**Tray-carrying delivery robot for hospital wards**

**Who needs it**
- Isolation wards, where every meal or medicine round costs staff time and exposure.
- The hospital runs the fleet, and its own technicians repair it.

**What it is**
- A free-standing wheeled robot that carries an open tray to the bedside.
- A humanlike figure with a face and a voice, so that patients accept it.

**Goals**
- Payload 10 kg; the tray takes a box with a 330 × 190 mm base.
- Tray surface 750 to 900 mm above the floor.
- At least 0.8 m/s on the level.
- 12 hours of running; recharged within 10 hours.

**Where it works**
- At most 500 mm wide, 700 mm long and 1,450 mm high; at most 70 kg empty.
- Fully loaded, it crosses 30 mm lift gaps and 8 mm sills, and climbs ramps of 1 in 12.
- Floors are mopped; outside surfaces are wiped daily with disinfectant.

**Safety**
- Stops within 0.5 m of braking from full speed, loaded, also down the ramp, without tipping.
- Sees people and stairs ahead, and stops on contact at foot level.
- Emergency stop to ISO 13850; the whole robot to ISO 13482.
- Staff can push it aside when it is stopped or switched off.

**Must fit**
- The hospital's 24 V dock: two sprung contacts, 70 and 94 mm above the floor, and an infrared beacon.
- The hospital's Wi-Fi.

**Upkeep**
- One technician changes the battery in 10 minutes with hand tools.
- Control boards and fuses can be reached without taking the body apart.

**Volume and cost**
- 150 a year.
- Build cost about €6,000 each; tooling at most €50,000 in all.

The designer's answer:

**What the ward asks of the wheels**

I set out with a mass budget of 55 kg. The pieces I end up with add to about 62 kg, so I size everything for 72 kg loaded, or 706 N. A ramp of 1 in 12 takes 59 N, and rolling perhaps 14 N more. The sill is harder. A castor of 37.5 mm radius meeting an 8 mm step needs √(2 × 37.5 × 8 − 8²) / 29.5 = 0.78 of its load as push. I estimate 224 N on the front pair, so the sill asks for 176 N. The 30 mm gap asks for only 98 N.

Two driven wheels in the middle let the robot turn on the spot beside a bed, with a castor at each corner. If all six wheels were rigid, the driven pair would hang in any dip between the castors, so I spring it by ±10 mm. Each wheel has two springs of 1.8 mm wire, compressed from 60 to 35 mm, which at 2.2 N/mm gives 55 N each. With the weight of the drive modules, the two wheels carry about 325 N. At a friction of 0.7 they grip with 227 N. That falls as the wheels drop, and a wet floor needs a trial.

**Fitting two drives into 419 mm**

A motor with its brake and encoder is 125 mm long, but only 94 mm lies between the robot's middle and the wheel's bearing housing. Motors on the axle line are therefore out, even before adding a gearbox. I lay them fore and aft, ahead of right-angle gearboxes of 25:1. A 0.32 N m motor gives 0.32 × 25 × 0.85 = 6.8 N m at the wheel. The sill needs 176 × 0.075 / 2 = 6.6 N m and up to 0.5 more for rolling, which the drive's 10 N m peak covers for a moment; the gearbox is rated at 20. At 3,000 rpm the 150 mm wheel runs at 0.94 m/s.

The gearbox should not carry the wheel. Two 6202 bearings in a milled aluminium housing do that. With the suspension fully up, a wheel carries about 207 N, 32.5 mm outside the outer bearing. That bends the 15 mm shaft with 6.7 N m, or 20 MPa.

The housing slides on two 12 mm posts. The wheel stands 44 mm outboard of them, and plain bushes 57 mm long would lose about 2 × 0.2 × 44 / 57 = 31% of the load to friction. I use linear ball bushes, and chrome the posts against mop water.

Spring-applied brakes of 0.2 N m on the motors give 2 × 0.2 × 25 / 0.075 = 133 N at the floor. The robot then stops in 0.24 m on the level and 0.43 m down the ramp.

**Weight low and behind**

The tray pulls the robot forward. I estimate 157 N on the rear castors when loaded; over the 368 mm between castors that is 58 N m before they lift. With the centre of mass some 0.36 m up, this equals 160 N of braking, above the brakes' 133 N but below the 167 N of the drivers' own stop down the ramp. That holds for a load in the middle of the tray: 10 kg placed 100 mm further forward takes away 10 N m and uses up the margin, and nobody can count on heavy items lying in the middle.

I buy that margin with material that also does a job. The bottom plate is 10 mm steel, nearly 8 kg. The battery sits at the back, and the rear castor blocks are steel while the front ones are aluminium. The two upper decks are 8 mm aluminium.

**A figure that only looks jointed**

Driven shoulders would have to hold 98 N × 0.258 m = 25 N m all day, and nobody has asked the arms to move. Fixed arms, a fixed neck and turning the whole robot serve the cost target better.

The shells could carry the tray, but 2.5 mm plastic with seams is a poor spine. Instead a 40 × 40 × 4 steel mast rises from the top deck to a shoulder beam, and 20 × 30 × 3 tubes form the arms. With 100 N on the tray's front edge, the mast sees 40 N m, about 11 MPa at its cable hole. If one arm takes the whole payload at that edge, its forearm sees 98 × 0.383 = 38 N m, or 22 MPa. Stiffness matters more: the mast's bending lowers the tray's edge by about 0.5 mm under that edge load.

**Skin for 150 a year**

The trunk halves are 563 mm tall. Injection moulds of that size would swallow the tooling budget, so the large shells are vacuum-formed ABS, painted, with 3° of draft and trimmed openings. The body splits at the plane of the arms so that each half leaves its tool. Only the small snap-on caps, the ear rings and the wheels' TPU treads are injection-moulded. The bumper is pressed in EPDM. Brackets, decks and plates are laser-cut, and low-count fittings such as seam blocks and plug sleeves are printed.

The face is a tinted acrylic dome with an LED board behind it. A loudspeaker sits behind a drilled shield in the trunk.

**Seeing and touching**

The laser scanner looks out through a 38 mm slot between base and trunk. The trunk stands on pillars behind its field of view. A scanner in the nose would need a wide window in the base wall.

Ultrasonic pairs cover the front, flanks, hands and back. A downward sensor in each hand sees the floor about 600 mm ahead of the front castors. None of these would see a stair behind, so two more look down through the trunk's rear wall, at the floor about 190 mm behind the rear castors' wheels. The robot reverses at 0.1 m/s at most. If it waits 40 mm to tell a stair from a lift gap and reacts within 0.1 s, it needs 40 + 10 + 5 = 55 mm to stop.

Contact strips lie behind the hanging skirt of the bumper, and another edge is on the battery door. The tray reaches about 100 mm ahead of the bumper, where these would feel nobody, so a strip runs round its front as well. Any of them inhibits both drives. The stop button on the back has two contacts; each drops one of two relays in series, and the second also lets the brakes fall. A release button lifts the brakes, even with the robot switched off, so staff can push it.

**Power, leads and the technician**

A 24 V, 30 Ah pack holds 720 Wh; at an average of 55 W that is 13 hours. It slides on acetal runners. Four screws free the rear door, whose leads unplug; two more free the stop, and the pack comes out by its handle. The door carries the dock's contact strips at 70 and 94 mm.

A hatch with four screws opens onto boards, fuses and breaker. Leads between tower and base part at three differently keyed plugs in the top deck, so no loom has to be threaded out.

Assembly runs upward: bottom plate, posts and drives; middle deck with castors; base cover; tower; battery; arms, chest and head. The trunk halves follow, from under the arms, then the side trims and the hatch; they come off again in reverse.

**Check against the brief**

- Payload 10 kg: the 11 and 22 MPa in mast and forearms are far below S235's yield of 235 MPa, even tripled at the cable hole. The arms' welds and shoulder joints have yet to be worked out; to be tested with the whole arm and tray.
- Box base 330 × 190: met; the flat floor is about 373 × 215 mm.
- Tray surface: met, 807 mm (750 to 900).
- Speed: met, 0.94 m/s (at least 0.8).
- Running 12 h: not shown. 13 h by calculation rests on an estimated 55 W, and a pack worn to 90% gives only 648 / 55 = 11.8 h; the average power is to be tested, and the pack sized for wear. Recharging in 10 h needs 3 A on average, and the inlets are laid out for 5 A; to be tested, once the hospital says whether its dock gives the pack's 28.8 V plus a diode's drop.
- Size: met (500 × 700 × 1,450 mm). It is 438 mm wide over the tray and will be 489 mm over the widened base, about 627 mm long from the tray's strip to the rear safety edge, and 1,300 mm high.
- Mass at most 70 kg: about 62 kg by estimate, up to 67 with the wider base and ballast, to be weighed. It is over my own budget.
- Gap, sill and ramp: within the drives' peak torque by calculation, but grip governs: the sill takes (176 + 14) / 325 = 0.58 of friction. To be tested, above all on wet floors; if the wheels slip there, the springs must be stiffer or the front castors larger.
- Stopping: 0.43 m down the ramp by calculation, given 133 / 325 = 0.41 of friction; to be tested, also with 10 kg at the tray's front edge. There the rear castors lift at (58 − 98 × 0.14) / 0.36 = 123 N of braking, and the drivers' own stop at 1.5 m/s² takes 72 × 1.5 + 59 = 167 N down the ramp, so this isn't met. The front castors, with cover and bumper, must go 60 mm forward, which adds 381 × 0.06 = 23 N m and raises that to about 186 N; the sensors in the hands must then look further ahead.
- People, stairs, contact at foot and tray, ISO 13850 and ISO 13482: to be tested. The stop button still lacks a yellow background, and the robot a risk assessment.
- Pushing by hand: provided for; the effort is to be tested.
- Mopping and disinfectant: to be tested, especially on the acrylic face, which alcohol can craze; it may need a hard coat.
- Dock and Wi-Fi: contact heights met; docking and coverage to be tested.
- Battery in 10 minutes: to be tested. Power board, sensor board and fuses: met through the hatch, though the sensor board's outer screws lie 8 mm beyond the opening's edge and need an angled driver. The computer needs the trunk halves off, and the servo drivers need tower and cover off. Will the hospital accept that, or pay for a taller hatch with the drivers moved up behind it?
- Face and voice: drawn; to be tried with patients.
- Cost and tooling: not costed; quotes are needed before release. Formed shells, fixed arms and laser-cut plate serve them.

Some weak spots remain open. Empty, the robot overturns sideways over its castors, as the drive wheels are sprung, at 608 N × 0.134 m = 81 N m, about 85 N at the shoulder. The base must grow from 419 to 489 mm, with castors 35 mm further out each side, for 608 × 0.169 = 103 N m or about 107 N; a push test must show whether it needs ballast too, though base and ballast may add only 5 kg, as the brakes then take 0.94² × 77 / (2 × (133 − 63)) = 0.49 m down the ramp. The model below doesn't yet show the wider and longer base: deck, plate, cover angles and leads have to be laid out anew, the sensors in the hands turned to look further ahead, and the castors' loads worked out again. No robot goes to a ward until that is done. Replacement castors must have an offset of 20 mm at most, since 30 mm would strike the cover. And changing a drive means lifting off tower, cover and middle deck; the hospital must say whether that suits its technicians.

design.py (build123d, millimetres) builds the pieces and their assembly, and ends with product, the parts list, where each made piece names the folder of its shop programs. Its other words: bodies: what moves as one, the first standing still; joins: how the copies of a body hold; joints: a tree, each at 0 in the pose drawn; stops: copies that meet at the end of a range; couples: gears, screws, belts and cables; rolls: how it runs on the floor; springs: their two ends; cables: drawn only; order: each copy with the way it comes from, and how far; show: about six seconds of the product at work; along: threaded on before the wire is fixed; carries: the load of its use; yearly: how many are made in a year; spec: the ratings, loads, sizes and flows of such a product; drives: what moves each axis; tools: tool points with their payload; tolerances: datums, sizes and fits that matter, by piece. Part 1 of 4:

FILE: design.py
"""Tray-carrying delivery robot for hospital wards. It faces -y; the origin lies on the floor under the wheel axle."""
import functools
import math

from build123d import *


# ---------------------------------------------------------------- sizes
DRAFT = 3  # of all vacuum-formed shells
PAST = 25  # a forming tool runs on this far past the trim line
BOND = 0.2  # glue line under trims
RIPPLE = 0.06  # what sits on the free face of a formed sheet stands on its high spots
EAR_PLAY, FOREARM_PLAY = 0.1, 0.4  # a trimmed rim stops this short of what it meets
SIDES = (1, -1)  # the robot's left, then its right
CLEAR = {3: 3.4, 4: 4.5, 5: 5.5, 6: 6.6, 8: 9}
CLINCH = {3: (4.2, 6.3, 1.5), 4: (5.4, 7.9, 2)}  # self-clinching nuts: hole, body, height; M3 standoffs take the same hole

# Base cover and bumper
COVER_WALL, COVER_FOOT, COVER_KNEE, COVER_TOP = 3, 26, 105, 190
COVER_FLAT, COVER_CURVE = (158, 178, 158), (32, 62, 82)  # flat top and the curve down to the knee: side, front, rear
COVER_CORNER = 47
BUMPER_Z, BUMPER_R, BUMPER_WALL, BUMPER_HOLE = (22, 56), 7, 2.5, 9
BUMPER_BAND, BAND_SQUEEZED = (40, 2.4), 2  # the band inside the skirt, by which it is clamped to the cover: lower edge and thickness
CLAMP_BAR, LONG_BAR, SHORT_BAR, SHORT_BAR_AT = (12, 3), (160, (-65, 0, 65)), (36, (-9, 9)), (112, 150)  # section; length and holes; x and y of the short ones
STRIP, STRIP_Z, STRIP_PLAY, STRIP_END, STRIP_LEAD = (12, 8), 33, 0.3, (95, 1), (40, 113)  # contact strips behind the bumper: width and height, x and y of their ends and of their leads
BUMPER_NOSE = STRIP[1] + STRIP_PLAY + BUMPER_WALL
INLET_Y, INLET_TURN, INLET_D = 178, 24, 12  # socket for a charger's lead, so many degrees up the cover's shoulder
RANGER_X, RANGER_Z, RANGER_WINDOW = 99, 89, (32, 12)
ARCH_TRIM_FROM, ARCH_TRIM_TILT, ARCH_TRIM_DEPTH, TRIM_WALL = -85, 28, 222, 1.5
SCANNER_Y, SCANNER_W, SCANNER_HOLES = -168, 60, 44
CONTACT, CONTACT_Z, CONTACT_PITCH, CONTACT_SINK, CONTACT_BLOCK_T, LUG = (80, 14, 4), (70, 94), 56, 9, 8, (18, 0.8)
REAR_EDGE, EDGE_Z, EDGE_LEAD_X = (170, 24, 10), 39, 50
DOOR_PLUG, DOOR_PLUG_AT, PLUG_WALL, LUG_TURN = (10, 24, 12), (12, -14.5), 2.5, 16  # section, length of socket and of plug; x and z of the wall that holds them
DOORWAY, DOOR_W, DOOR_Y, DOOR_GAP, DOOR_SCREW_X, DOOR_SCREW_Z = (144, 184, 10), 176, 170, 0.25, 80, (66, 96)  # width, top and radius of the way out for the battery

# Chassis
PLATE, PLATE_TAIL, PLATE_R, PLATE_Z, PLATE_T = 384, 238, 6, 20, 10  # width, and y of its rear end
MID_DECK, MID_R, MID_Z, MID_T, BATTERY_SLOT = (344, 424), 50, 141, 8, 156
TOP_DECK, TOP_Z, TOP_T = (350, -201, 171), 232, 8
PLATE_TOP, MID_TOP, DECK_TOP = PLATE_Z + PLATE_T, MID_Z + MID_T, TOP_Z + TOP_T
PILLAR_X, PILLAR_Y, PILLAR_AF, PILLAR_THREAD, PILLAR_STUD = 140, 86, 14, 18, 20
CASTOR_X, CASTOR_Y, CASTOR_H, CASTOR_D, CASTOR_TRAIL, CASTOR_HOLES, CASTOR_POCKET = 134, 184, 100, 75, 20, 48, 122  # as far out as the cover lets them swivel
CASTOR_PLATE = (60, 2.5)
FRONT_BLOCK, REAR_BLOCK, BLOCK_H, BLOCK_SCREWS, BLOCK_THREAD = (60, 0), (90, 11), MID_Z - CASTOR_H, (22, 1), 15  # side, and how far the castor stands off the middle each way; pitch and middle
ANGLE_Y, ANGLE_W, ANGLE_SCREW_X, COVER_SCREW_Z = 92, 24, 178, 47
BATTERY, BATTERY_Y, BATTERY_HANDLE, BATTERY_SOCKET = (136, 170, 136), 121, (100, 30, 8, 90), (-50, 157)  # the handle: width, reach, bar, height on the pack
RUNNER, RUNNER_Y, RUNNER_PLAY, RUNNER_SCREWS, RUNNER_SINK = (22, 16, 5, 192), 136, 0.5, (60, 80), 9.6  # angle section: width, height, wall, length; x and pitch
STRAP_Y, STRAP_W, STRAP_X, STRAP_SCREW_X, STRAP_GAP = 95, 30, 75.5, 88, 1
SHEET = 2  # brackets
BATTERY_STOP, BATTERY_STOP_SCREW, BATTERY_PAD, PAD_SQUEEZED = (88, 28, 17), (18, 9), (80, 20, 3), 2  # width, height and foot; the foam is squeezed by a third
BATTERY_Z, BATTERY_END = PLATE_TOP + RUNNER[2], BATTERY_Y + BATTERY[1] / 2
DRIVER, DRIVER_AT, DRIVER_HOLES = (70, 110, 28), (86, -112), (54, 100)
MOUNT, MOUNT_HOLES, MOUNT_SINK = (92, 66, 6), (78, 48), (6.5, 3.3)
TRUNK_AT, COVER_TRUNK_AT, TRUNK_D, TRUNK_WALL, TRUNK_TOP, TRUNK_PLAY = (110, 122), (0, 128), 40, 3, 236, 2
TRUNK_FOOT, TRUNK_SCREWS, TRUNK_WINDOW, COVER_TRUNK_FLANGE = (64, 14), 52, (100, 34), (50, 2)  # the windows for the leads: degrees round, top
SOCKET_D, SOCKET_FLAT, SOCKET_TAIL, PLUG_H = 28, 13, 20, 36  # bayonet connectors: thread, its flat, and how far socket and plug reach from the panel's face

# Drive modules; x from the middle of the robot
WHEEL_D, WHEEL_W, WHEEL_X, TREAD_T = 150, 40, 158, 7
AXLE_Z = WHEEL_D / 2
RATIO, TRAVEL = 25, 10
FACE, FACE_PILOT, FACE_HOLES = 60, 50, 49.5  # 60 mm servo flange, holes on a circle of 70
MOTOR_X, MOTOR_Y, MOTOR_L, BRAKE_D, BRAKE_L, ENCODER_L = 38, -58, 78, 44, 27, 20
HOUSING_X, HOUSING_T, HOUSING, HOUSING_LIP, HOUSING_SINK = 94, 40, (132, 62), 3, (9.5, 8)
BEARING, BEARING_SEAT, SHAFT_SEAT = (15, 35, 11), 35.02, 15.01  # 6202-2RS on an m5 shaft; the outer rings stand still under their load, and slide into an H7 bore
BEARING_X = (98, 120)
SHAFT_X, SHAFT_STUB, SHAFT_COLLAR, SHAFT_THREAD = (72, 161), 12, 19, 17
HUB_X, HUB_NOSE, HUB_LAND, HUB_RIM, HUB_HOLES, WHEEL_WASHER = (131, 162), 26, (19, 1), 8, (6, 24, 74), (24, 4)
WHEEL_KEY, GEAR_KEY = (5, 20, 149), (4, 16, 83)  # DIN 6885 A: section, length, middle
POST_D, POST_FIT, POST_Y, POST_SPIGOT, POST_FLATS, POST_WASHER = 12, 0.04, 48, (9, PLATE_T - 0.5), (10, 8), (18, 1.6)  # 0.015 of hard chrome brings the posts to g6
BUSH, BUSH_SEAT, BUSH_LIP = (21, 57), 21.02, (14, 4.5)  # long linear ball bush LM12LUU, bonded in an H7 bore against a lip
POST_X, POST_L, POST_R, SPIGOT_R = HOUSING_X + HOUSING_T / 2, MID_Z - PLATE_TOP, (POST_D - POST_FIT) / 2, POST_SPIGOT[0] / 2 - POST_FIT
HOUSING_Z = (AXLE_Z - HOUSING[1] / 2, AXLE_Z + HOUSING[1] / 2)
SPRING_D, SPRING_WIRE, SPRING_COILS, SPRING_FREE = 20, 1.8, 8, 60  # 55 N each: the drive wheels carry 325 N, the castors the rest
SPRING_FITTED = MID_Z - HOUSING_Z[1]
BUFFER_H, STOP_D, STOP_T = SPRING_FITTED - TRAVEL, 30, HOUSING_Z[0] - TRAVEL - PLATE_TOP

# Body: z, half width, front y, rear y, fullness of the section (2 is an ellipse)
SPINE_Y = 40  # plane of the seam, the mast, the arms and the head
BODY = [(185, 183, -213, 180, 3.2), (228, 187, -215, 184, 3.2), (290, 192, -215, 188, 3.2), (360, 195, -211, 190, 3.1), (440, 193, -200, 190, 3.0),
        (545, 182, -179, 187, 2.8), (690, 157, -129, 177, 2.6), (800, 139, -75, 164, 2.4), (900, 113, -48, 146, 2.3), (965, 92, -36, 129, 2.2),
        (995, 80, -29, 117, 2.1), (1012, 68, -20, 104, 2.1), (1034, 44, 0, 82, 2.1)]
WALL, BARREL_Z, CHEST_Z, SEAM_GAP, TAPE_T, SEAL_T = 2.5, (228, 791), (792, 1012), 0.5, 1.4, 1.5  # foam tape in the seams and the gasket at the neck are squeezed to 1
SONAR_PITCH, SONAR_D, SONAR_Z, SONAR_X, FLANK_SONAR_Y = 24, 16, 334, 126, -24
REAR_SONAR_Z, RECEIVER_Z, RECEIVER_D = 590, 252, 10
SHIELD = [(48, 543), (68, 640), (80, 712), (86, 775)]  # half width, z
SHIELD_R, SHIELD_TILT, GRILLE_Z, GRILLE_PITCH, GRILLE_ROWS, GRILLE_D = 22, 22, 626, 22, 6, 6
SPEAKER_WINDOW, SPEAKER_Z, BAFFLE_Y, SPEAKER_HOLES = (120, 126, 681), 682, -84, 53
FLANK_TRIM = [(-112, BARREL_Z[0]), (-92, 400), (-40, 492), (90, 492), (112, BARREL_Z[0])]  # y, z
CAMERA_Z, CAMERA_D, MIC_Z, MIC_PITCH, MIC_D = 965, 10, 910, 31, 6
HATCH_WINDOW, HATCH, HATCH_Z, HATCH_SCREWS, VENTS = (220, 240), (244, 292), 410, (170, 266), (9, 3, 16, 490)
CONSOLE, CONSOLE_Z, CONSOLE_Y, CONSOLE_TILT, CONSOLE_WALL, CONSOLE_WINDOW = (146, 150), 878, 174, 11, 3, (128, 122)
SCREEN, SCREEN_AT, BUTTON_Y, STOP_X, BUTTON_X = (130, 82), (0, -28), 42, -42, (-4, 23, 50)  # reset, brake release, power
SEAM_SCREW_Y, SEAM_BLOCK_W, LOWER_SCREW_Z, TRIM_SCREW_Z, BARREL_SCREW_Z, CHEST_SCREW_Z = 22, 64, 256, 450, 724, (815, 855)  # the barrel's screws lie below the arms
LOWER_BLOCK, WAIST_BLOCK = (144, 160, DECK_TOP, 272), (88, 104, 708, 868)  # x of foot and body, z from and to

# Mast
MAST, MAST_WALL, FOOT, FOOT_T, FOOT_HOLES = 40, 4, 130, 8, 100
WAIST_PLATE, BEAM, BEAM_Z = (250, 64, 4), (164, 60, 12), 938
NECK_D, NECK_WALL, NECK_TOP, NECK_FLANGE, NECK_PCD, CABLE_HOLE, MAST_HOLE_Z = 30, 3, 1025, (70, 5), 54, 20, 890
MAST_Z, BEAM_TOP = DECK_TOP + FOOT_T, BEAM_Z + BEAM[2]
RACK, RACK_Z, RACK_SCREW_Z = (260, 388), 262, (274, 405, 500, 640)
RACK_Y = SPINE_Y + MAST / 2 + SHEET
POWER_BOARD, POWER_BOARD_AT, SENSOR_BOARD, SENSOR_BOARD_AT, BOARD_T, BOARD_EDGE, STANDOFF = (110, 130), (12, 355), (70, 120), (-88, 350), 1.6, 5, 8
POWER_PLUGS = {"battery": (36, 53), "left drive": (36, -37), "right drive": (36, -50), "dock": (-46, 45), "inlet": (-46, 33), "switch": (-46, 21), "12 V": (-46, 9), "5 V": (-46, -3),
               "logic": (-46, -15), "stop": (-44, -27), "reset": (-46, -36), "release": (-46, -44), "left brake": (-35, -57), "right brake": (-24, -57),
               "control": (-21, 2)}  # from the board's middle, as seen from behind the robot
SENSOR_PLUGS = {"left hand": (-14, 53), "right hand": (0, 53), "face": (14, 53), "supply": (28, 37), "computer": (28, 19), "power board": (28, -4), "sonar": (-28, 37), "rear": (-28, 22),
                "drives": (-28, -5), "left ranger": (-28, -24), "right ranger": (28, -26), "front strip": (-15, -53), "left strip": (-5, -53), "right strip": (5, -53), "door edge": (15, -53)}
RAIL_AT, RAIL_HOLES, CONVERTER_AT, CONVERTER_HOLES, COMPUTER_Z, COMPUTER_HOLES = (100, 390), 48, (70, 470), 72, 572, (186, 80)
SPEAKER_SCREW_Z = (590, 612)

# Arms and tray
ARM_SLANT, ARM_W, ARM_EDGE, SHOULDER = 17, 76, 10, (85, 977)  # the shell's rim passes through SHOULDER (x, z)
ARM_SADDLE = (78, 4)  # radius and depth of the cut by which the arm's top fits round the chest
ARM_OUTLINE = [(147, 977), (173, 905), (189, 822), (189, 756)]  # x, z
ARM_SEAM, GROOVE = (143, 960, 16, 806), (1.5, 0.6)  # in the arm's front: x where it starts, z of its level run, its distance from the rim, z where it ends; width and depth
TUBE_W, TUBE_H, TUBE_WALL, ARM_X, FOREARM_Z, FOREARM_Y = 20, 30, 3, 168, 769, (-272, 60)  # one tube for upper arms and forearms
FOREARM_TOP = FOREARM_Z + TUBE_H
SHOULDER_PLATE, SHOULDER_SCREW_X, SHOULDER_SCREW_Y, SHOULDER_LUG, LUG_THREAD = (38, 138, 44, 8), (50, 73), 12, (112, 126), 9  # the screws stand clear of the neck flange above them
DOWEL, DOWEL_X = (6, 20), (52, 73)
FOREARM_PLAN = [(188, -305), (124, -305), (124, -225), (148, -90)]  # x, y of the rim
FOREARM_END, FOREARM_SCREW_Y, HAND_X, HAND_Z, LID_T = 1, (-50, -200), 156, 781, 3
DROP, DROP_Y, DROP_TILT, DROP_HOLES, DROP_WINDOW = (24, 16, 9), -230, 35, 16, 12  # drop sensors in the hands see the floor 600 ahead of the front castors
REAR_DROP, REAR_WINDOW, WEDGE = (50, 256), 15, (DROP[1] / math.sqrt(8), 1.5)  # x and z of those in the trunk's back, and how far below that they look out; half height and thin end of the wedge that tilts each by 45 degrees
ELBOW_D, ELBOW_H, ELBOW_DISH, ELBOW_Z, ELBOW_SCREW_Y = 76, 14, (18, 3), 791, 11  # the dish in the cap: radius of its floor, depth
TRAY, TRAY_R, TRAY_Y, TRAY_WALL, TRAY_H, TRAY_RIM = (438, 280), 62, -218, 3, 17, 18
TRAY_LEAN, TRAY_STRIP, TRAY_LEAD_X = 8, (5, -112), ARM_X - (TUBE_W + DROP[2]) / 2  # lean of the tray's outside; middle height and y of the ends of the contact strip round its front; x of that strip's lead
TRAY_PLATE, TRAY_PLATE_Y, TRAY_SCREW_Y, TRAY_HOLE = (384, 236, 5), -204, (-115, -250), 5.5  # the tray's M4 screws float 0.75 each way
TRAY_Z = FOREARM_TOP + TRAY_PLATE[2]

# Head
HEAD_R, HEAD_Z, HEAD_TILT, HEAD_WALL, HEAD_FLAT, HEAD_GAP, GASKET_T = 148, 1152, 32, 2.5, 137, 1.5, 2.5
EAR_RING_D, EAR_RING_T, EAR_RIM, EAR_D, EAR_H, EAR_SCREWS, TAB_T = 134, 6, 133.3, 106, 11, 40, 7
CAP_WALL, CAP_BEAD, SNAP_ARM = 2, 0.7, (20, 6, 1.5)  # the arms that catch a cap: length, length of the barb, slot
NECK_HOLE, COLLAR, COLLAR_Y, COLLAR_BORE = 74, (138, 126), 2, 112
HEAD_FRAME_W, FACE_BOARD, FACE_BOARD_Y, FACE_PLUG = 76, (160, 140), -18, (0, -5)
HEAD_SEAT, COLLAR_Z = NECK_TOP + NECK_FLANGE[1], CHEST_Z[1] + 2 * SEAM_GAP


# ---------------------------------------------------------------- helpers
def tan(degrees):
    return math.tan(math.radians(degrees))


def at(origin, z=(0, 0, 1), x=None):
    """A place: the piece's origin, and where its z and x axes point."""
    return Plane(origin=Vector(origin), x_dir=x, z_dir=z).location


def grid(dx, dy, cx=0, cy=0):
    return [(cx + sx * dx / 2, cy + sy * dy / 2) for sx in SIDES for sy in SIDES]


def both(*points):
    """The points on the robot's left, then their mirror images on its right."""
    return [(s * p[0], *p[1:]) for s in SIDES for p in points]


def rod(d, z0, z1, spots=((0, 0),), mode=Mode.ADD):
    with Locations(*[(x, y, (z0 + z1) / 2) for x, y in spots]):
        Cylinder(d / 2, abs(z1 - z0), mode=mode)


def bore(d, z0, z1, spots=((0, 0),)):
    rod(d, z0, z1, spots, Mode.SUBTRACT)


def drill(d, places, depth, above=3):
    """A hole at each place, down its -z."""
    with Locations(*[p * Pos(0, 0, (above - depth) / 2) for p in places]):
        Cylinder(d / 2, depth + above, mode=Mode.SUBTRACT)


def block(xs, ys, zs, mode=Mode.ADD):
    with Locations((sum(xs) / 2, sum(ys) / 2, sum(zs) / 2)):
        Box(*(abs(b - a) for a, b in (xs, ys, zs)), mode=mode)


def circles(d, spots):
    with Locations(*spots):
        Circle(d / 2, mode=Mode.SUBTRACT)


def window(w, h, r, spots=((0, 0),)):
    with Locations(*spots):
        RectangleRounded(w, h, r, mode=Mode.SUBTRACT)


def outline(points, radii=0, plane=Plane.XY):
    """A polygon with rounded corners: one radius, or one for each corner."""
    with BuildSketch(plane) as sketch:
        with BuildLine():
            Polyline(*points, close=True)
        make_face()
        for point, r in zip(points, radii if isinstance(radii, (list, tuple)) else [radii] * len(points)):
            if r:
                fillet(sketch.vertices().sort_by_distance((*point, 0))[0], r)
    return sketch.sketch


def inset(points, by):
    """The polygon with each side moved inward."""
    way = math.copysign(1, sum(a[0] * b[1] - a[1] * b[0] for a, b in zip(points, points[1:] + points[:1])))
    moved = []
    for a, b, c in zip(points[-1:] + points[:-1], points, points[1:] + points[:1]):
        u, v = ((Vector(q) - Vector(p)).normalized().rotate(Axis.Z, 90 * way) for p, q in ((a, b), (b, c)))
        moved.append(tuple(Vector(b) + (u + v) * (by / (1 + u.dot(v))))[:2])
    return moved


def strip(points, t, plane=Plane.XY):
    """Section of sheet bent along a middle line, with an inside radius of one thickness."""
    with BuildSketch(plane) as sketch:
        with BuildLine():
            FilletPolyline(*points, radius=1.5 * t)
        trace(line_width=t)
    return sketch.sketch


def turned(points, radii=0):
    """A body of revolution about z from (radius, z)."""
    with BuildPart() as part:
        revolve(outline(points, radii, Plane.XZ), Axis.Z)
    return part.part


def mirrored(part):
    with BuildPart() as other:
        add(part)
        mirror(about=Plane.YZ, mode=Mode.REPLACE)
    return other.part


# ---------------------------------------------------------------- the skin of the body
def body_row(z):
    """Half width, front, rear and fullness at a height, on a smooth curve through the rows."""
    k = max([0] + [i for i in range(len(BODY) - 1) if BODY[i][0] <= z])
    slope = lambda i: [(v - u) / (BODY[min(i + 1, len(BODY) - 1)][0] - BODY[max(i - 1, 0)][0]) for u, v in zip(BODY[max(i - 1, 0)], BODY[min(i + 1, len(BODY) - 1)])]
    h = BODY[k + 1][0] - BODY[k][0]
    t = (z - BODY[k][0]) / h
    return [(1 + 2 * t) * (1 - t) ** 2 * a + t * (1 - t) ** 2 * h * p + t * t * (3 - 2 * t) * b + t * t * (t - 1) * h * q
            for a, b, p, q in zip(BODY[k], BODY[k + 1], slope(k), slope(k + 1))][1:]


def skin(z, turn, rear):
    """A point of the front or rear half: turn runs from 0 at the left seam to 180 at the right one, and on past both."""
    half, front, back, full = body_row(z)
    deep, c, s = (back if rear else front) - SPINE_Y, math.cos(math.radians(turn)), math.sin(math.radians(turn))
    r = (abs(c) ** full + max(s, 0) ** full) ** (-1 / full)
    return Vector((half - abs(deep) * tan(DRAFT) * s * r) * c * r, SPINE_Y + deep * s * r, z)


def skin_normal(z, turn, rear):
    along, up = skin(z, turn + 0.05, rear) - skin(z, turn - 0.05, rear), skin(z + 0.5, turn, rear) - skin(z - 0.5, turn, rear)
    return along.cross(up).normalized() * (1 if rear else -1)


def under_skin(z, turn, rear, depth):
    n = skin_normal(z, turn, rear)
    return skin(z, turn, rear) - Vector(n.X, n.Y, 0) * (depth / (n.X ** 2 + n.Y ** 2))


def turn_at(z, rear, x=None, y=None):
    low, high = 0, 180 if y is None else 90
    for _ in range(30):
        turn = (low + high) / 2
        p = skin(z, turn, rear)
        low, high = (turn, high) if (p.X > x if y is None else abs(p.Y - SPINE_Y) < abs(y - SPINE_Y)) else (low, turn)
    return turn


def on_skin(z, x=None, y=None, rear=False, side=1, lift=0):
    """A place on the body, at x across its front or rear, or at y along one side; z points outward, x is level."""
    rear = rear if y is None else y > SPINE_Y
    turn = turn_at(z, rear, x, y)
    turn = turn if side > 0 else 180 - turn
    n = skin_normal(z, turn, rear)
    return at(skin(z, turn, rear) + n * lift, n, Vector(0, 0, 1).cross(n))


def heights(z0, z1):
    count = 16 if z1 > CHEST_Z[1] else max(round((z1 - z0) / 30), 3)
    return [z0 + (z1 - z0) * k / count for k in range(count + 1)]


@functools.cache
def body_half(rear, z0, z1, depth=0):
    """What lies within the front or rear skin, less depth; it runs on past the seam."""
    sections = []
    for z in heights(z0, z1):
        points = [under_skin(z, turn, rear, depth) for turn in range(-12, 193, 6)]
        sections.append(Wire([Edge.make_spline(points, parameters=list(range(len(points)))), Edge.make_line(points[-1], points[0])]))
    return Solid.make_loft(sections)


def rear_is_tighter(z):
    _, front, back, _ = body_row(z)
    return back - SPINE_Y < SPINE_Y - front


@functools.cache
def body_flank(z0, z1, depth, reach=(42, 42), alike=False):
    """The left flank across the seam, less depth. With alike, the tighter half's shape stands on both sides of the seam."""
    sections = []
    for z in heights(z0, z1):
        edges, apex = [], under_skin(z, 0, alike and rear_is_tighter(z), depth)
        for rear, end in enumerate(reach):
            points = [apex] + [under_skin(z, end * k / 7, rear_is_tighter(z) if alike else rear, depth) for k in range(1, 8)]
            points = [Vector(p.X, SPINE_Y + (k > 0) * abs(p.Y - SPINE_Y) * (1 if rear else -1), z) for k, p in enumerate(points)]
            edges.append(Edge.make_spline(points, parameters=list(range(8))))
        sections.append(Wire([*edges, Edge.make_line(edges[0] @ 1, edges[1] @ 1)]))
    return Solid.make_loft(sections)


def span(zs):
    """The heights between which a body shell's tool runs."""
    return zs[0] - 40, min(zs[1] + 40, BODY[-1][0])


def body_shell(rear, zs):
    with BuildPart() as shell:
        add(body_half(rear, *span(zs)))
        way = 1 if rear else -1
        block((-250, 250), (SPINE_Y + way * SEAM_GAP, SPINE_Y + way * 300), zs, Mode.INTERSECT)
        add(body_half(rear, *span(zs), WALL), mode=Mode.SUBTRACT)
    return shell.part


def overlay(shape, bed, wall):
    """A panel that lies on the barrel, cut to a sketch; bed(depth) is the barrel in the panel's own coordinates."""
    with BuildPart() as panel:
        extrude(shape, 150)
        add(bed(-wall - BOND), mode=Mode.INTERSECT)
        add(bed(-BOND), mode=Mode.SUBTRACT)
    return panel.part


def pair(place):
    """The two transducers of an ultrasonic sensor."""
    return [place * Pos(s * SONAR_PITCH / 2, 0, 0) for s in SIDES]


def seam_axis(z, rear, side=1):
    """Where a seam screw enters its block. The block is alike on both sides of the seam."""
    like = rear_is_tighter(z)
    plane = Plane(on_skin(z, y=SPINE_Y + (SEAM_SCREW_Y if like else -SEAM_SCREW_Y)))
    flip = lambda v: Vector(side * v.X, v.Y * (1 if rear == like else -1), v.Z)
    return at(flip(plane.origin - Vector(0, SPINE_Y, 0) - plane.z_dir * WALL) + Vector(0, SPINE_Y, 0), flip(plane.z_dir))


def seam_seat(z, rear, side=1, lift=0):
    """Where that screw's head bears on the shell."""
    axis = Plane(seam_axis(z, rear, side))
    near = axis.origin + axis.z_dir * WALL
    true = Plane(on_skin(near.Z, y=near.Y, side=side))
    return at(near + axis.z_dir * ((true.origin - near).dot(true.z_dir) + lift + RIPPLE), axis.z_dir)


def lower_seats(rear, lift=0, sides=SIDES):
    return [seam_seat(LOWER_SCREW_Z, rear, s, lift) for s in sides]


def waist_seats(rear, zs):
    return [seam_seat(z, rear, s) for s in SIDES for z in zs]


FRONT_SONARS = [on_skin(SONAR_Z, x) for x in (SONAR_X, 0, -SONAR_X)]
FLANK_SONARS = [on_skin(SONAR_Z, y=FLANK_SONAR_Y, side=s) for s in SIDES]
REAR_SONAR, RECEIVER = on_skin(REAR_SONAR_Z, 0, rear=True), on_skin(RECEIVER_Z, 0, rear=True)
REAR_WEDGES = [on_skin(REAR_DROP[1], s * REAR_DROP[0], rear=True, lift=-WALL - 0.25) for s in SIDES]
REAR_DROPS = [p * at((0, 0, -WEDGE[0] - WEDGE[1]), (0, -1, -1), (1, 0, 0)) * Pos(0, 0, 0.05) for p in REAR_WEDGES]  # each looks along its y
TRIM_BOSSES = [on_skin(TRIM_SCREW_Z, y=SPINE_Y - k * SEAM_SCREW_Y, side=s) for k in SIDES for s in SIDES]  # two in the front half, then two in the rear one
MICS = [on_skin(MIC_Z, (k - 1.5) * MIC_PITCH) for k in range(4)]
CAMERA = on_skin(CAMERA_Z, 0)
GRILLE = [on_skin(GRILLE_Z + row * GRILLE_PITCH, (k - (4 + row % 2) / 2) * GRILLE_PITCH, lift=TRIM_WALL + BOND) for row in range(GRILLE_ROWS) for k in range(5 + row % 2)]
HATCH_BOSSES = [on_skin(z, x, rear=True) for x, z in grid(*HATCH_SCREWS, 0, HATCH_Z)]
HATCH_VENTS = [on_skin(VENTS[3] + row * VENTS[2], (k - (VENTS[0] - 1) / 2) * VENTS[2], rear=True, lift=WALL + BOND) for row in range(VENTS[1]) for k in range(VENTS[0])]
SHOULDER_NOTCH = (SHOULDER_PLATE[2] / 2 + 2, BEAM_TOP - 10, BEAM_TOP + SHOULDER_PLATE[3] + 2)  # half width, z from and to
SHIELD_PLACE, HATCH_PLACE = at((0, -60, GRILLE_Z), (0, -1, tan(SHIELD_TILT)), (1, 0, 0)), at((0, 100, HATCH_Z), (0, 1, 0), (-1, 0, 0))
CONSOLE_PLACE = at((0, CONSOLE_Y, CONSOLE_Z), (0, 1, tan(CONSOLE_TILT)), (-1, 0, 0))


def upright_window(w, h, r, z):
    with BuildSketch(Plane.XZ) as sketch:
        with Locations((0, z)):
            RectangleRounded(w, h, r)
    return sketch.sketch


def speaker_window():
    return upright_window(*SPEAKER_WINDOW[:2], 12, SPEAKER_WINDOW[2])


def hatch_window():
    return upright_window(*HATCH_WINDOW, 20, HATCH_Z)


def console_window():
    return upright_window(*CONSOLE_WINDOW, 8, CONSOLE_Z - 4)


def shield_outline():
    points = [tuple((SHIELD_PLACE.inverse() * on_skin(z, x)).position)[:2] for x, z in SHIELD]
    return outline(points + [(-x, y) for x, y in reversed(points)], [SHIELD_R, 400, 400, 0, 0, 400, 400, SHIELD_R])


def hatch_outline():
    with BuildSketch() as sketch:
        RectangleRounded(*HATCH, 24)
    return sketch.sketch


def flank_outline():
    return outline(FLANK_TRIM, [0, 150, 60, 60, 0], Plane.YZ)


def barrel_front_holes():
    return [(SONAR_D + 0.25, [p for s in FRONT_SONARS + FLANK_SONARS for p in pair(s)]), (CLEAR[4], lower_seats(False) + waist_seats(False, [BARREL_SCREW_Z]) + TRIM_BOSSES[:2])]


def barrel_rear_holes():
    return [(SONAR_D + 0.25, pair(REAR_SONAR)), (RECEIVER_D + 0.2, [RECEIVER]), (DROP_WINDOW, [p * Pos(0, -REAR_WINDOW, WALL + 0.25) for p in REAR_WEDGES]), (CLEAR[4], lower_seats(True) + waist_seats(True, [BARREL_SCREW_Z]) + HATCH_BOSSES + TRIM_BOSSES[2:])]


def chest_holes():
    return [(CAMERA_D + 0.2, [CAMERA]), (MIC_D + 0.2, MICS), (CLEAR[4], waist_seats(False, CHEST_SCREW_Z))]


def back_holes():
    return [(CLEAR[4], waist_seats(True, CHEST_SCREW_Z))]


def hatch_holes():
    return [(CLEAR[4], [HATCH_PLACE.inverse() * p * Pos(0, 0, WALL + BOND) for p in HATCH_BOSSES]), (5, [HATCH_PLACE.inverse() * p for p in HATCH_VENTS])]


def shield_holes():
    return [(GRILLE_D, [SHIELD_PLACE.inverse() * p for p in GRILLE])]


def flank_holes(side=1):
    lift = TRIM_WALL + BOND
    upper = [p * Pos(0, 0, lift) for p in TRIM_BOSSES[side < 0::2]]
    return [(SONAR_D + 0.25, pair(FLANK_SONARS[side < 0] * Pos(0, 0, lift))), (CLEAR[4], lower_seats(False, lift, [side]) + lower_seats(True, lift, [side]) + upper)]


def drill_shell(holes):
    for d, places in holes:
        drill(d, places, 6)


def make_barrel_front():
    with BuildPart() as shell:
        add(body_shell(False, BARREL_Z))
        extrude(speaker_window(), 300, dir=(0, -1, 0), mode=Mode.SUBTRACT)
        drill_shell(barrel_front_holes())
    return shell.part


def make_barrel_rear():
    with BuildPart() as shell:
        add(body_shell(True, BARREL_Z))
        extrude(hatch_window(), 300, dir=(0, 1, 0), mode=Mode.SUBTRACT)
        drill_shell(barrel_rear_holes())
    return shell.part


def shoulder_notches():
    block((-150, 150), (SPINE_Y - SHOULDER_NOTCH[0], SPINE_Y + SHOULDER_NOTCH[0]), SHOULDER_NOTCH[1:], Mode.SUBTRACT)


def make_chest_shell():
    with BuildPart() as shell:
        add(body_shell(False, CHEST_Z))
        shoulder_notches()
        drill_shell(chest_holes())
    return shell.part


def make_back_shell():
    with BuildPart() as shell:
        add(body_shell(True, CHEST_Z))
        shoulder_notches()
        extrude(console_window(), 300, dir=(0, 1, 0), mode=Mode.SUBTRACT)
        drill_shell(back_holes())
    return shell.part


SEAM_TAPE_Y, WAIST_TAPE_Z = (SPINE_Y + SEAM_GAP - TAPE_T, SPINE_Y + SEAM_GAP), (BARREL_Z[1], BARREL_Z[1] + TAPE_T)


def edge_tape(rear, zs, xs, *runs):
    """Foam tape on the trimmed edges of a shell; each run is (ys, zs)."""
    with BuildPart() as tape:
        for run in runs:
            block(xs, *run)
        add(body_half(rear, *span(zs)), mode=Mode.INTERSECT)
        add(body_half(rear, *span(zs), WALL), mode=Mode.SUBTRACT)
    return tape.part


def make_barrel_seal():
    """One length: up a side of the barrel's rear half, along its top and down again."""
    return edge_tape(True, BARREL_Z, (-250, 250), (SEAM_TAPE_Y, (BARREL_Z[0], WAIST_TAPE_Z[1])), ((SEAM_TAPE_Y[0], 250), WAIST_TAPE_Z))


def make_waist_seal():
    return edge_tape(False, BARREL_Z, (-250, 250), ((-250, SEAM_TAPE_Y[0]), WAIST_TAPE_Z))


def make_chest_seal():
    return edge_tape(True, CHEST_Z, (0, 250), (SEAM_TAPE_Y, (WAIST_TAPE_Z[1], SHOULDER_NOTCH[1])))


def make_shoulder_seal():
    return edge_tape(True, CHEST_Z, (0, 250), (SEAM_TAPE_Y, (SHOULDER_NOTCH[2], CHEST_Z[1] - SEAM_GAP)))


SHIELD_Z, HATCH_SPAN, FLANK_Z = (SHIELD[0][1], SHIELD[-1][1]), (HATCH_Z - HATCH[1] / 2, HATCH_Z + HATCH[1] / 2), (BARREL_Z[0], FLANK_TRIM[2][1])
FLANK_REACH = (44, 44)


def shield_bed(depth):
    return body_half(False, *span(SHIELD_Z), depth).moved(SHIELD_PLACE.inverse())


def hatch_bed(depth):
    return body_half(True, *span(HATCH_SPAN), depth).moved(HATCH_PLACE.inverse())


def make_speaker_shield():
    with BuildPart() as shield:
        add(overlay(shield_outline(), shield_bed, TRIM_WALL))
        drill_shell(shield_holes())
    return shield.part


def make_hatch():
    with BuildPart() as hatch:
        add(overlay(hatch_outline(), hatch_bed, WALL))
        drill_shell(hatch_holes())
    return hatch.part


@functools.cache
def make_left_flank_trim():
    """Covers the seam of the barrel and frames the side sensor; it is screwed to both halves, and comes off before them."""
    with BuildPart() as trim:
        extrude(flank_outline(), 250, dir=(1, 0, 0))
        add(body_flank(*span(FLANK_Z), -TRIM_WALL - BOND, FLANK_REACH), mode=Mode.INTERSECT)
        add(body_flank(*span(FLANK_Z), -BOND, (48, 48)), mode=Mode.SUBTRACT)
        drill_shell(flank_holes())
    return trim.part


def make_right_flank_trim():
    return mirrored(make_left_flank_trim())


def seam_block(sizes, zs):
    foot, inner, z0, z1 = sizes
    with BuildPart() as part:
        ys = (SPINE_Y - SEAM_BLOCK_W / 2, SPINE_Y + SEAM_BLOCK_W / 2)
        block((inner, 200), ys, (z0, z1))
        add(body_flank(z0 - 10, z1 + 10, WALL + 0.05, (60, 60), True), mode=Mode.INTERSECT)
        block((foot, inner), ys, (z0, z0 + 6))
        fillet(part.edges().filter_by(Axis.Z).group_by(Axis.X)[0], 4)
        bore(CLEAR[4], z0, z0 + 6, block_screws(sizes))
        drill(5, [seam_axis(z, rear) for z in zs for rear in (False, True)], 10)  # heat-set inserts
    return part.part


def block_screws(sizes):
    return [(sizes[0] + 8, SPINE_Y + s * 20) for s in SIDES]


def make_lower_seam_block():
    return seam_block(LOWER_BLOCK, [LOWER_SCREW_Z])


def make_waist_seam_block():
    return seam_block(WAIST_BLOCK, [BARREL_SCREW_Z, *CHEST_SCREW_Z])


def make_shell_boss():
    return turned([(2.5, 0), (7.5, 0), (7.5, -2), (5.5, -10), (2.5, -10)])


def make_sensor_wedge():
    """Bonded inside the trunk's rear wall, it tilts a drop sensor to look down behind the robot."""
    half, thin = WEDGE
    with BuildPart() as wedge:
        extrude(outline([(-half, 0), (-half, -thin), (half, -thin - 2 * half), (half, 0)], 0, Plane.YZ), DROP[0] / 2, both=True)
    return wedge.part


def make_console():
    with BuildPart() as console:
        with BuildSketch():
            RectangleRounded(*CONSOLE, 12)
        extrude(amount=-75)
        chamfer(console.edges().group_by(Axis.Z)[-1], 1.5)
        with BuildSketch(Plane.XY.offset(-CONSOLE_WALL)):
            RectangleRounded(*(v - 2 * CONSOLE_WALL for v in CONSOLE), 12 - CONSOLE_WALL)
        extrude(amount=-75, mode=Mode.SUBTRACT)
        add(body_half(True, *span(CHEST_Z), -BOND / 2).moved(CONSOLE_PLACE.inverse()), mode=Mode.SUBTRACT)
        with BuildSketch():
            with Locations(SCREEN_AT):
                RectangleRounded(SCREEN[0] - 8, SCREEN[1] - 8, 2)
            with Locations((STOP_X, BUTTON_Y)):
                Circle(22.3 / 2)  # IEC 60947-5-1 panel hole
            with Locations(*[(x, BUTTON_Y) for x in BUTTON_X]):
                Circle(19.3 / 2)
        extrude(amount=-CONSOLE_WALL, mode=Mode.SUBTRACT)
    return console.part


# ---------------------------------------------------------------- base cover
def cover_reach(z, depth=0):
    """Side, front and rear of the cover, and its corner radius, below the knee."""
    lean = (COVER_TOP - z) * tan(DRAFT) - depth
    return [flat + curve + lean for flat, curve in zip(COVER_FLAT, COVER_CURVE)] + [COVER_CORNER + lean]


def cover_section(z, side, front, rear, radius):
    with BuildSketch(Plane.XY.offset(z)) as sketch:
        with Locations((0, (rear - front) / 2)):
            RectangleRounded(2 * side, front + rear, radius)
    return sketch.sketch


@functools.cache
def cover_body(depth=0, foot=COVER_FOOT):
    sections = []
    for angle in range(0, 91, 10):
        c, s = math.cos(math.radians(angle)), math.sin(math.radians(angle))
        z = COVER_KNEE + (COVER_TOP - COVER_KNEE - depth) * s
        lean = (COVER_TOP - COVER_KNEE) * (1 - s) * tan(DRAFT)
        sections.append(cover_section(z, *(flat + (curve - depth) * c + lean for flat, curve in zip(COVER_FLAT, COVER_CURVE)), COVER_CORNER - depth * c + lean))
    with BuildPart() as cover:
        loft(sections)
        loft([cover_section(z, *cover_reach(z, depth)) for z in (foot, COVER_KNEE)])
    return cover.part


def on_cover(wall, along, z, lift=0):
    """A place on the cover's skirt; wall is "left", "right", "front" or "rear"."""
    side, front, rear, _ = cover_reach(z)
    point, out = {"left": ((side, along), (1, 0)), "right": ((-side, along), (-1, 0)), "front": ((along, -front), (0, -1)), "rear": ((along, rear), (0, 1))}[wall]
    return at((*point, z), (*out, tan(DRAFT)), (-out[1], out[0], 0)) * Pos(0, 0, lift)


def on_shoulder(y, turn):
    """A place on the curve between the cover's left wall and its top."""
    c, s, rise = math.cos(math.radians(turn)), math.sin(math.radians(turn)), COVER_TOP - COVER_KNEE
    return at((COVER_FLAT[0] + COVER_CURVE[0] * c + rise * (1 - s) * tan(DRAFT), y, COVER_KNEE + rise * s), (rise * c, 0, COVER_CURVE[0] * s + rise * c * tan(DRAFT)), (0, 1, 0))


PILLARS = grid(2 * PILLAR_X, 2 * PILLAR_Y)
TRUNKS = both(TRUNK_AT) + [COVER_TRUNK_AT]  # signals, power, and the cover's own leads
COVER_SCREWS = [on_cover(wall, s * ANGLE_Y, COVER_SCREW_Z) for wall in ("left", "right") for s in SIDES]
DOOR_FACE = DOOR_GAP + WALL
CONTACT_SCREWS = [on_cover("rear", s * CONTACT_PITCH / 2, z, DOOR_FACE) for z in CONTACT_Z for s in SIDES]
DOOR_BOSSES = [on_cover("rear", s * DOOR_SCREW_X, z) for z in DOOR_SCREW_Z for s in SIDES]
EDGE_LEAD = on_cover("rear", EDGE_LEAD_X, EDGE_Z, DOOR_FACE)
STRIP_LEADS = [on_cover("front", STRIP_LEAD[0], STRIP_Z)] + [on_cover(wall, STRIP_LEAD[1], STRIP_Z) for wall in ("left", "right")]
LONG_BARS = [on_cover(wall, 0, COVER_SCREW_Z) for wall in ("front", "left", "right")]
SHORT_BARS = [on_cover(wall, s * along, COVER_SCREW_Z) for walls, along in zip((("front", "rear"), ("left", "right")), SHORT_BAR_AT) for wall in walls for s in SIDES]
BUMPER_SCREWS = [p * Pos(x, 0, 0) for bars, (_, holes) in ((LONG_BARS, LONG_BAR), (SHORT_BARS, SHORT_BAR)) for p in bars for x in holes]
INLET = on_shoulder(INLET_Y, INLET_TURN)
INLET_FACE = INLET * Pos(0, 0, TRIM_WALL + BOND)


def cover_holes():
    return [(CLEAR[4], COVER_SCREWS + BUMPER_SCREWS + DOOR_BOSSES), (6, STRIP_LEADS), (INLET_D + 0.2, [INLET]), (22, [Pos(x, y, COVER_TOP) for x, y in PILLARS])]


def door_holes():
    return [(CLEAR[4], CONTACT_SCREWS + [p * Pos(0, 0, DOOR_FACE) for p in DOOR_BOSSES]), (6, [EDGE_LEAD])]


def doorway():
    w, top, r = DOORWAY
    return upright_window(w, top, r, top / 2)


def cover_openings():
    with BuildSketch() as sketch:
        with Locations((0, SCANNER_Y)):
            RectangleRounded(SCANNER_W + 5, SCANNER_W + 5, 5)
        with Locations(*TRUNKS[:2]):
            Circle(TRUNK_D / 2 + TRUNK_PLAY)
        with Locations(COVER_TRUNK_AT):
            Circle(TRUNK_D / 2 + BOND)
    return sketch.sketch


def ranger_windows():
    with BuildSketch(Plane.XZ) as sketch:
        with Locations(*both((RANGER_X, RANGER_Z))):
            SlotOverall(*RANGER_WINDOW)
    return sketch.sketch


def make_base_cover():
    with BuildPart() as cover:
        add(cover_body())
        add(cover_body(COVER_WALL, COVER_FOOT - PAST), mode=Mode.SUBTRACT)
        extrude(cover_openings(), COVER_TOP + 5, mode=Mode.SUBTRACT)
        extrude(ranger_windows(), 300, dir=(0, -1, 0), mode=Mode.SUBTRACT)
        extrude(doorway(), 300, dir=(0, 1, 0), mode=Mode.SUBTRACT)
        drill_shell(cover_holes())
    return cover.part


def make_battery_door():
    with BuildPart() as door:
        block((-DOOR_W / 2, DOOR_W / 2), (DOOR_Y, 300), (COVER_FOOT, COVER_TOP + 10))
        add(cover_body(-DOOR_FACE), mode=Mode.INTERSECT)
        add(cover_body(-DOOR_GAP, COVER_FOOT - PAST), mode=Mode.SUBTRACT)
        drill_shell(door_holes())
    return door.part


ARCH_PLACE = Rot(0, 90 - ARCH_TRIM_TILT, 0) * Pos(0, 0, ARCH_TRIM_DEPTH)


def arch_body(depth):
    return cover_body(depth).moved(ARCH_PLACE.inverse())


@functools.cache
def arch_trim():
    """Rubbing strake on the cover's shoulder, over the wheel."""
    with BuildPart() as trim:
        block((-150, 150), (ARCH_TRIM_FROM, 250), (0, 60))
        add(arch_body(-TRIM_WALL - BOND), mode=Mode.INTERSECT)
        add(arch_body(-BOND), mode=Mode.SUBTRACT)
    return trim.part


def arch_holes():
    return [(INLET_D + 0.2, [ARCH_PLACE.inverse() * INLET_FACE])]


def make_left_arch_trim():
    with BuildPart() as trim:
        add(arch_trim())
        drill_shell(arch_holes())
    return trim.part


def make_right_arch_trim():
    return mirrored(arch_trim())


def round_cover(*rows):
    """A body that follows the cover's skirt; each row is a height, and how far it stands off there."""
    with BuildPart() as part:
        loft([cover_section(z, *cover_reach(z, -off)) for z, off in rows], ruled=True)
    return part.part


def rolled_over(top, off, r):
    """What lies within a skirt that stands off the cover and rolls in toward it at the top."""
    with BuildPart() as part:
        add(round_cover((BUMPER_Z[0], off), (top, off)))
        fillet(part.edges().group_by(Axis.Z)[-1], r)
    return part.part


def bumper_body():
    return rolled_over(BUMPER_Z[1], BUMPER_NOSE, BUMPER_R)


def bumper_room():
    """What lies between the skirt and the band, and within the band."""
    low, top = BUMPER_Z
    with BuildPart() as room:
        add(rolled_over(top - BUMPER_WALL, BUMPER_NOSE - BUMPER_WALL, BUMPER_R - BUMPER_WALL))
        add(round_cover(BUMPER_BAND, (top, BUMPER_BAND[1])), mode=Mode.SUBTRACT)
        add(round_cover((low, 0.05), (top + 2, 0.05)))
    return room.part


def bumper_gap():
    """Room for the battery door; its sides lean 5 degrees, as the mould shuts on them."""
    with BuildPart() as gap:
        with BuildSketch(Plane.XY.offset(BUMPER_Z[0])):
            with Locations((0, cover_reach(BUMPER_Z[0])[2])):
                Rectangle(DOOR_W + 4, 60)
        extrude(amount=BUMPER_Z[1] - BUMPER_Z[0] + 2, taper=-5)
    return gap.part


def make_bumper():
    """Steel bars clamp its inner band to the cover. The skirt hangs free from the rolled top, so whatever meets it presses a contact strip first."""
    with BuildPart() as bumper:
        add(bumper_body())
        add(bumper_room(), mode=Mode.SUBTRACT)
        add(bumper_gap(), mode=Mode.SUBTRACT)
        drill(BUMPER_HOLE, COVER_SCREWS, 0, BUMPER_NOSE + 1)  # the cover's screws go in through these
        drill(CLEAR[4], BUMPER_SCREWS, 0, BUMPER_BAND[1] + 0.5)
    return bumper.part


def clamp_bar(length, holes):
    """Flat bar, tapped for screws from inside the cover."""
    with BuildPart() as bar:
        with BuildSketch():
            Rectangle(length, CLAMP_BAR[0])
            circles(4, [(x, 0) for x in holes])
        extrude(amount=CLAMP_BAR[1])
    return bar.part


def make_long_bumper_bar():
    return clamp_bar(*LONG_BAR)


def make_short_bumper_bar():
    return clamp_bar(*SHORT_BAR)


def contact_strip(xs, ys):
    """A rubber profile, stuck round the cover's skirt."""
    low, top = STRIP_Z - STRIP[0] / 2, STRIP_Z + STRIP[0] / 2
    with BuildPart() as part:
        add(round_cover((low, STRIP[1]), (top, STRIP[1])))
        fillet(part.edges().group_by(Axis.Z)[0] + part.edges().group_by(Axis.Z)[-1], 3)
        add(round_cover((low - 1, 0.05), (top + 1, 0.05)), mode=Mode.SUBTRACT)
        block(xs, ys, (low - 1, top + 1), Mode.INTERSECT)
    return part.part


def make_front_strip():
    return contact_strip((-250, 250), (-300, -STRIP_END[1]))


def make_left_corner_strip():
    return contact_strip((STRIP_END[0], 250), (STRIP_END[1], 300))


def make_right_corner_strip():
    return mirrored(make_left_corner_strip())


def make_charging_contact():
    with BuildPart() as contact:
        with BuildSketch():
            SlotOverall(*CONTACT[:2])
        extrude(amount=CONTACT[2])
        with Locations(*[(s * CONTACT_PITCH / 2, 0, CONTACT[2]) for s in SIDES]):
            CounterSinkHole(CLEAR[4] / 2, CONTACT_SINK / 2, counter_sink_angle=90)
    return contact.part


def make_contact_block():
    with BuildPart() as part:
        with BuildSketch():
            RectangleRounded(CONTACT[0] - 4, CONTACT_Z[1] - CONTACT_Z[0] + 16, 6)
            circles(CLEAR[4], grid(CONTACT_PITCH, (CONTACT_Z[1] - CONTACT_Z[0]) / math.cos(math.radians(DRAFT))))
        extrude(amount=-CONTACT_BLOCK_T)
        (x, z), half = DOOR_PLUG_AT, DOOR_PLUG[0] / 2 + 0.15
        block((x, x + PLUG_WALL), (-half - 4, half + 4), (-CONTACT_BLOCK_T, z - half - PLUG_WALL))  # the door's socket snaps into this wall
        block((x, x + PLUG_WALL), (-half, half), (z - half, z + half), Mode.SUBTRACT)
    return part.part


# ---------------------------------------------------------------- chassis
CASTORS = [Pos(x, y, 0) * Rot(0, 0, turn) for (x, y), turn in zip(grid(2 * CASTOR_X, 2 * CASTOR_Y), (0, -90, 90, 180))]
BLOCK_HOLES = grid(BLOCK_SCREWS[0], BLOCK_SCREWS[0], BLOCK_SCREWS[1], BLOCK_SCREWS[1])  # from the castor's axis
BLOCK_SPOTS = [tuple((castor * Pos(*p, 0)).position)[:2] for castor in CASTORS for p in BLOCK_HOLES]
POSTS = grid(2 * POST_X, 2 * POST_Y)
ANGLE_SPOTS = [(x, y + s * 6) for x, y in grid(2 * ANGLE_SCREW_X, 2 * ANGLE_Y) for s in SIDES]
STRAP_SPOTS, RUNNER_SPOTS = both((STRAP_SCREW_X, STRAP_Y)), both(*[(RUNNER_SCREWS[0], RUNNER_Y + k * RUNNER_SCREWS[1]) for k in (-1, 0, 1)])
RUNNER_X = BATTERY[0] / 2 + RUNNER_PLAY + RUNNER[2]
BATTERY_STOPS = (BATTERY_END - BATTERY[1] - SHEET / 2, BATTERY_END + PAD_SQUEEZED + SHEET / 2)
BATTERY_STOP_SPOTS = [p for y in BATTERY_STOPS for p in both((BATTERY_STOP_SCREW[0], y + BATTERY_STOP_SCREW[1]))]
TRUNK_SPOTS = [(x + s * TRUNK_SCREWS / 2, y) for x, y in TRUNKS[:2] for s in SIDES]
DRIVER_SPOTS = [p for c in both(DRIVER_AT) for p in grid(*DRIVER_HOLES, *c)]
MOUNT_SPOTS = grid(*MOUNT_HOLES, 0, SCANNER_Y)
FOOT_SPOTS = grid(FOOT_HOLES, FOOT_HOLES, 0, SPINE_Y)
LOWER_BLOCK_SPOTS, WAIST_BLOCK_SPOTS = both(*block_screws(LOWER_BLOCK)), both(*block_screws(WAIST_BLOCK))

def make_bottom_plate():
    """It lies between the castors, with a tail for the battery."""
    w, x, y = PLATE / 2, CASTOR_X - CASTOR_POCKET / 2, CASTOR_Y - CASTOR_POCKET / 2
    side, radii = [(x, PLATE_TAIL), (x, y), (w, y), (w, -y)], [PLATE_R, CASTOR_POCKET / 2, PLATE_R, PLATE_R]
    with BuildPart() as plate:
        with BuildSketch():
            add(outline(side + [(-x, y) for x, y in reversed(side)], radii + radii[::-1]))
            window(WHEEL_W + 8, WHEEL_D - 8, 6, both((WHEEL_X, 0)))
            circles(CLEAR[6], PILLARS)
            circles(POST_SPIGOT[0], POSTS)  # reamed H7
            circles(4, ANGLE_SPOTS + STRAP_SPOTS + RUNNER_SPOTS + BATTERY_STOP_SPOTS)
        extrude(amount=PLATE_T)
    return plate.part


def make_middle_deck():
    """The castors hang from its corners."""
    with BuildPart() as deck:
        with BuildSketch():
            RectangleRounded(*MID_DECK, MID_R)
            window(BATTERY_SLOT, 300, 8, [(0, BATTERY_Y - BATTERY[1] / 2 + 144)])
            window(2 * WHEEL_W + 8, 112, 8, both((WHEEL_X + WHEEL_W / 2, 0)))
            window(84, 130, 12, [(0, -58)])  # motor leads
            circles(CLEAR[6], PILLARS + POSTS + BLOCK_SPOTS)
            circles(6, both((POST_X, 0)))
            circles(4, DRIVER_SPOTS + MOUNT_SPOTS + TRUNK_SPOTS)
        extrude(amount=MID_T)
    return deck.part


def make_top_deck():
    half, front, rear = TOP_DECK[0] / 2, *TOP_DECK[1:]
    with BuildPart() as deck:
        with BuildSketch():
            add(outline([(half, front), (half, rear), (-half, rear), (-half, front)], [150, 105, 105, 150]))
            circles(CLEAR[6], PILLARS)
            circles(CLEAR[8], FOOT_SPOTS)
            circles(TRUNK_D + 2 * TRUNK_PLAY, TRUNKS)
            circles(4, LOWER_BLOCK_SPOTS)
        extrude(amount=TOP_T)
    return deck.part


def blind_thread(z, way, depth=PILLAR_THREAD, d=6):
    """A tapped hole on the axis with its drill run-out."""
    core, end = d - 1, z + way * (depth + 4)
    add(turned([(0, z), (d / 2, z), (d / 2, z + way * depth), (core / 2, z + way * depth), (core / 2, end), (0, end + way * core * 0.3)]), mode=Mode.SUBTRACT)


def hex_bar(length):
    with BuildPart() as bar:
        with BuildSketch():
            RegularPolygon(PILLAR_AF / 2, 6, major_radius=False)
        extrude(amount=length)
    return bar.part


def make_lower_pillar():
    with BuildPart() as pillar:
        add(hex_bar(MID_Z - PLATE_TOP))
        blind_thread(0, 1)
        blind_thread(MID_Z - PLATE_TOP, -1)
    return pillar.part


def make_upper_pillar():
    with BuildPart() as pillar:
        add(hex_bar(TOP_Z - MID_TOP))
        add(turned([(0, 0), (2.3, 0), (2.3, -2.5), (3, -2.5), (3, 0.8 - PILLAR_STUD), (2.2, -PILLAR_STUD), (0, -PILLAR_STUD)]))  # M6 stud and its relief
        blind_thread(TOP_Z - MID_TOP, -1)
    return pillar.part


def make_guide_post():
    """Its spigot sets it in the bottom plate; a spanner holds it by the flats while its foot screw is tightened."""
    foot, (flats, deep) = -POST_SPIGOT[1], POST_FLATS
    with BuildPart() as post:
        add(turned([(0, foot), (SPIGOT_R - 0.4, foot), (SPIGOT_R, foot + 0.4), (SPIGOT_R, 0), (POST_R, 0), (POST_R, POST_L - 0.6), (POST_R - 0.6, POST_L), (0, POST_L)]))
        for s in SIDES:
            block((-POST_D, POST_D), (s * flats / 2, s * POST_D), (POST_L - deep, POST_L), Mode.SUBTRACT)
        blind_thread(foot, 1)
        blind_thread(POST_L, -1)
    return post.part


def castor_block_holes(off):
    """The castor's holes in the underside, and the deck's in the top."""
    return grid(CASTOR_HOLES, CASTOR_HOLES, off, off), [(x + off, y + off) for x, y in BLOCK_HOLES]


def castor_block(side, off):
    """Sets a castor under the middle deck; it suits either side of the robot."""
    below, above = castor_block_holes(off)
    with BuildPart() as part:
        Box(side, side, BLOCK_H, align=(Align.CENTER, Align.CENTER, Align.MIN))
        with Locations(*below):
            blind_thread(0, 1, BLOCK_THREAD)
        with Locations(*above):
            blind_thread(BLOCK_H, -1, BLOCK_THREAD)
    return part.part


def make_front_castor_block():
    return castor_block(*FRONT_BLOCK)


def make_rear_castor_block():
    return castor_block(*REAR_BLOCK)


ANGLE_SEAT = on_cover("left", 0, COVER_SCREW_Z, -COVER_WALL)


def make_cover_angle():
    face = lambda z: cover_reach(z, COVER_WALL + SHEET / 2 + 0.02)[0]
    low, high = PLATE_TOP + SHEET / 2, COVER_SCREW_Z + 8
    with BuildPart() as angle:
        extrude(strip([(ANGLE_SCREW_X - 8, low), (face(low), low), (face(high), high)], SHEET, Plane.XZ), ANGLE_W / 2, both=True)
        bore(CLEAR[4], PLATE_TOP, PLATE_TOP + SHEET, [(ANGLE_SCREW_X, s * 6) for s in SIDES])
        drill(CLINCH[4][0], [ANGLE_SEAT], 3)
    return angle.part


def runner_holes():
    return [(RUNNER_X - RUNNER_SCREWS[0], k * RUNNER_SCREWS[1]) for k in (-1, 0, 1)]


def make_battery_runner():
    """The pack slides on a pair of these, between their lips."""
    w, h, t, length = RUNNER
    with BuildPart() as runner:
        extrude(outline([(0, 0), (w, 0), (w, t), (t, t), (t, h), (0, h)], 0, Plane.XZ), length / 2, both=True)
        with Locations(*[(x, y, t) for x, y in runner_holes()]):
            CounterSinkHole(CLEAR[4] / 2, RUNNER_SINK / 2, counter_sink_angle=90)
    return runner.part


def make_battery_pad():
    return pad(*BATTERY_PAD, 2)


def make_battery_stop():
    """One stands ahead of the pack. The other clamps it through a foam pad, and is unscrewed from the doorway."""
    (w, h, foot), low = BATTERY_STOP, PLATE_TOP + SHEET / 2
    with BuildPart() as stop:
        extrude(strip([(0, low + h), (0, low), (foot, low)], SHEET, Plane.YZ), w / 2, both=True)
        bore(CLEAR[4], PLATE_TOP, PLATE_TOP + SHEET, both(BATTERY_STOP_SCREW))
    return stop.part


STRAP_LINE = [(STRAP_SCREW_X + 8, PLATE_TOP + SHEET / 2), (STRAP_X, PLATE_TOP + SHEET / 2), (STRAP_X, BATTERY_Z + BATTERY[2] + STRAP_GAP + SHEET / 2)]


def make_battery_strap():
    """Keeps the pack down on its runners, and stands clear of it."""
    with BuildPart() as strap:
        extrude(strip(STRAP_LINE + [(-x, z) for x, z in reversed(STRAP_LINE)], SHEET, Plane.XZ), STRAP_W / 2, both=True)
        bore(CLEAR[4], PLATE_TOP, PLATE_TOP + SHEET, both((STRAP_SCREW_X, 0)))
    return strap.part
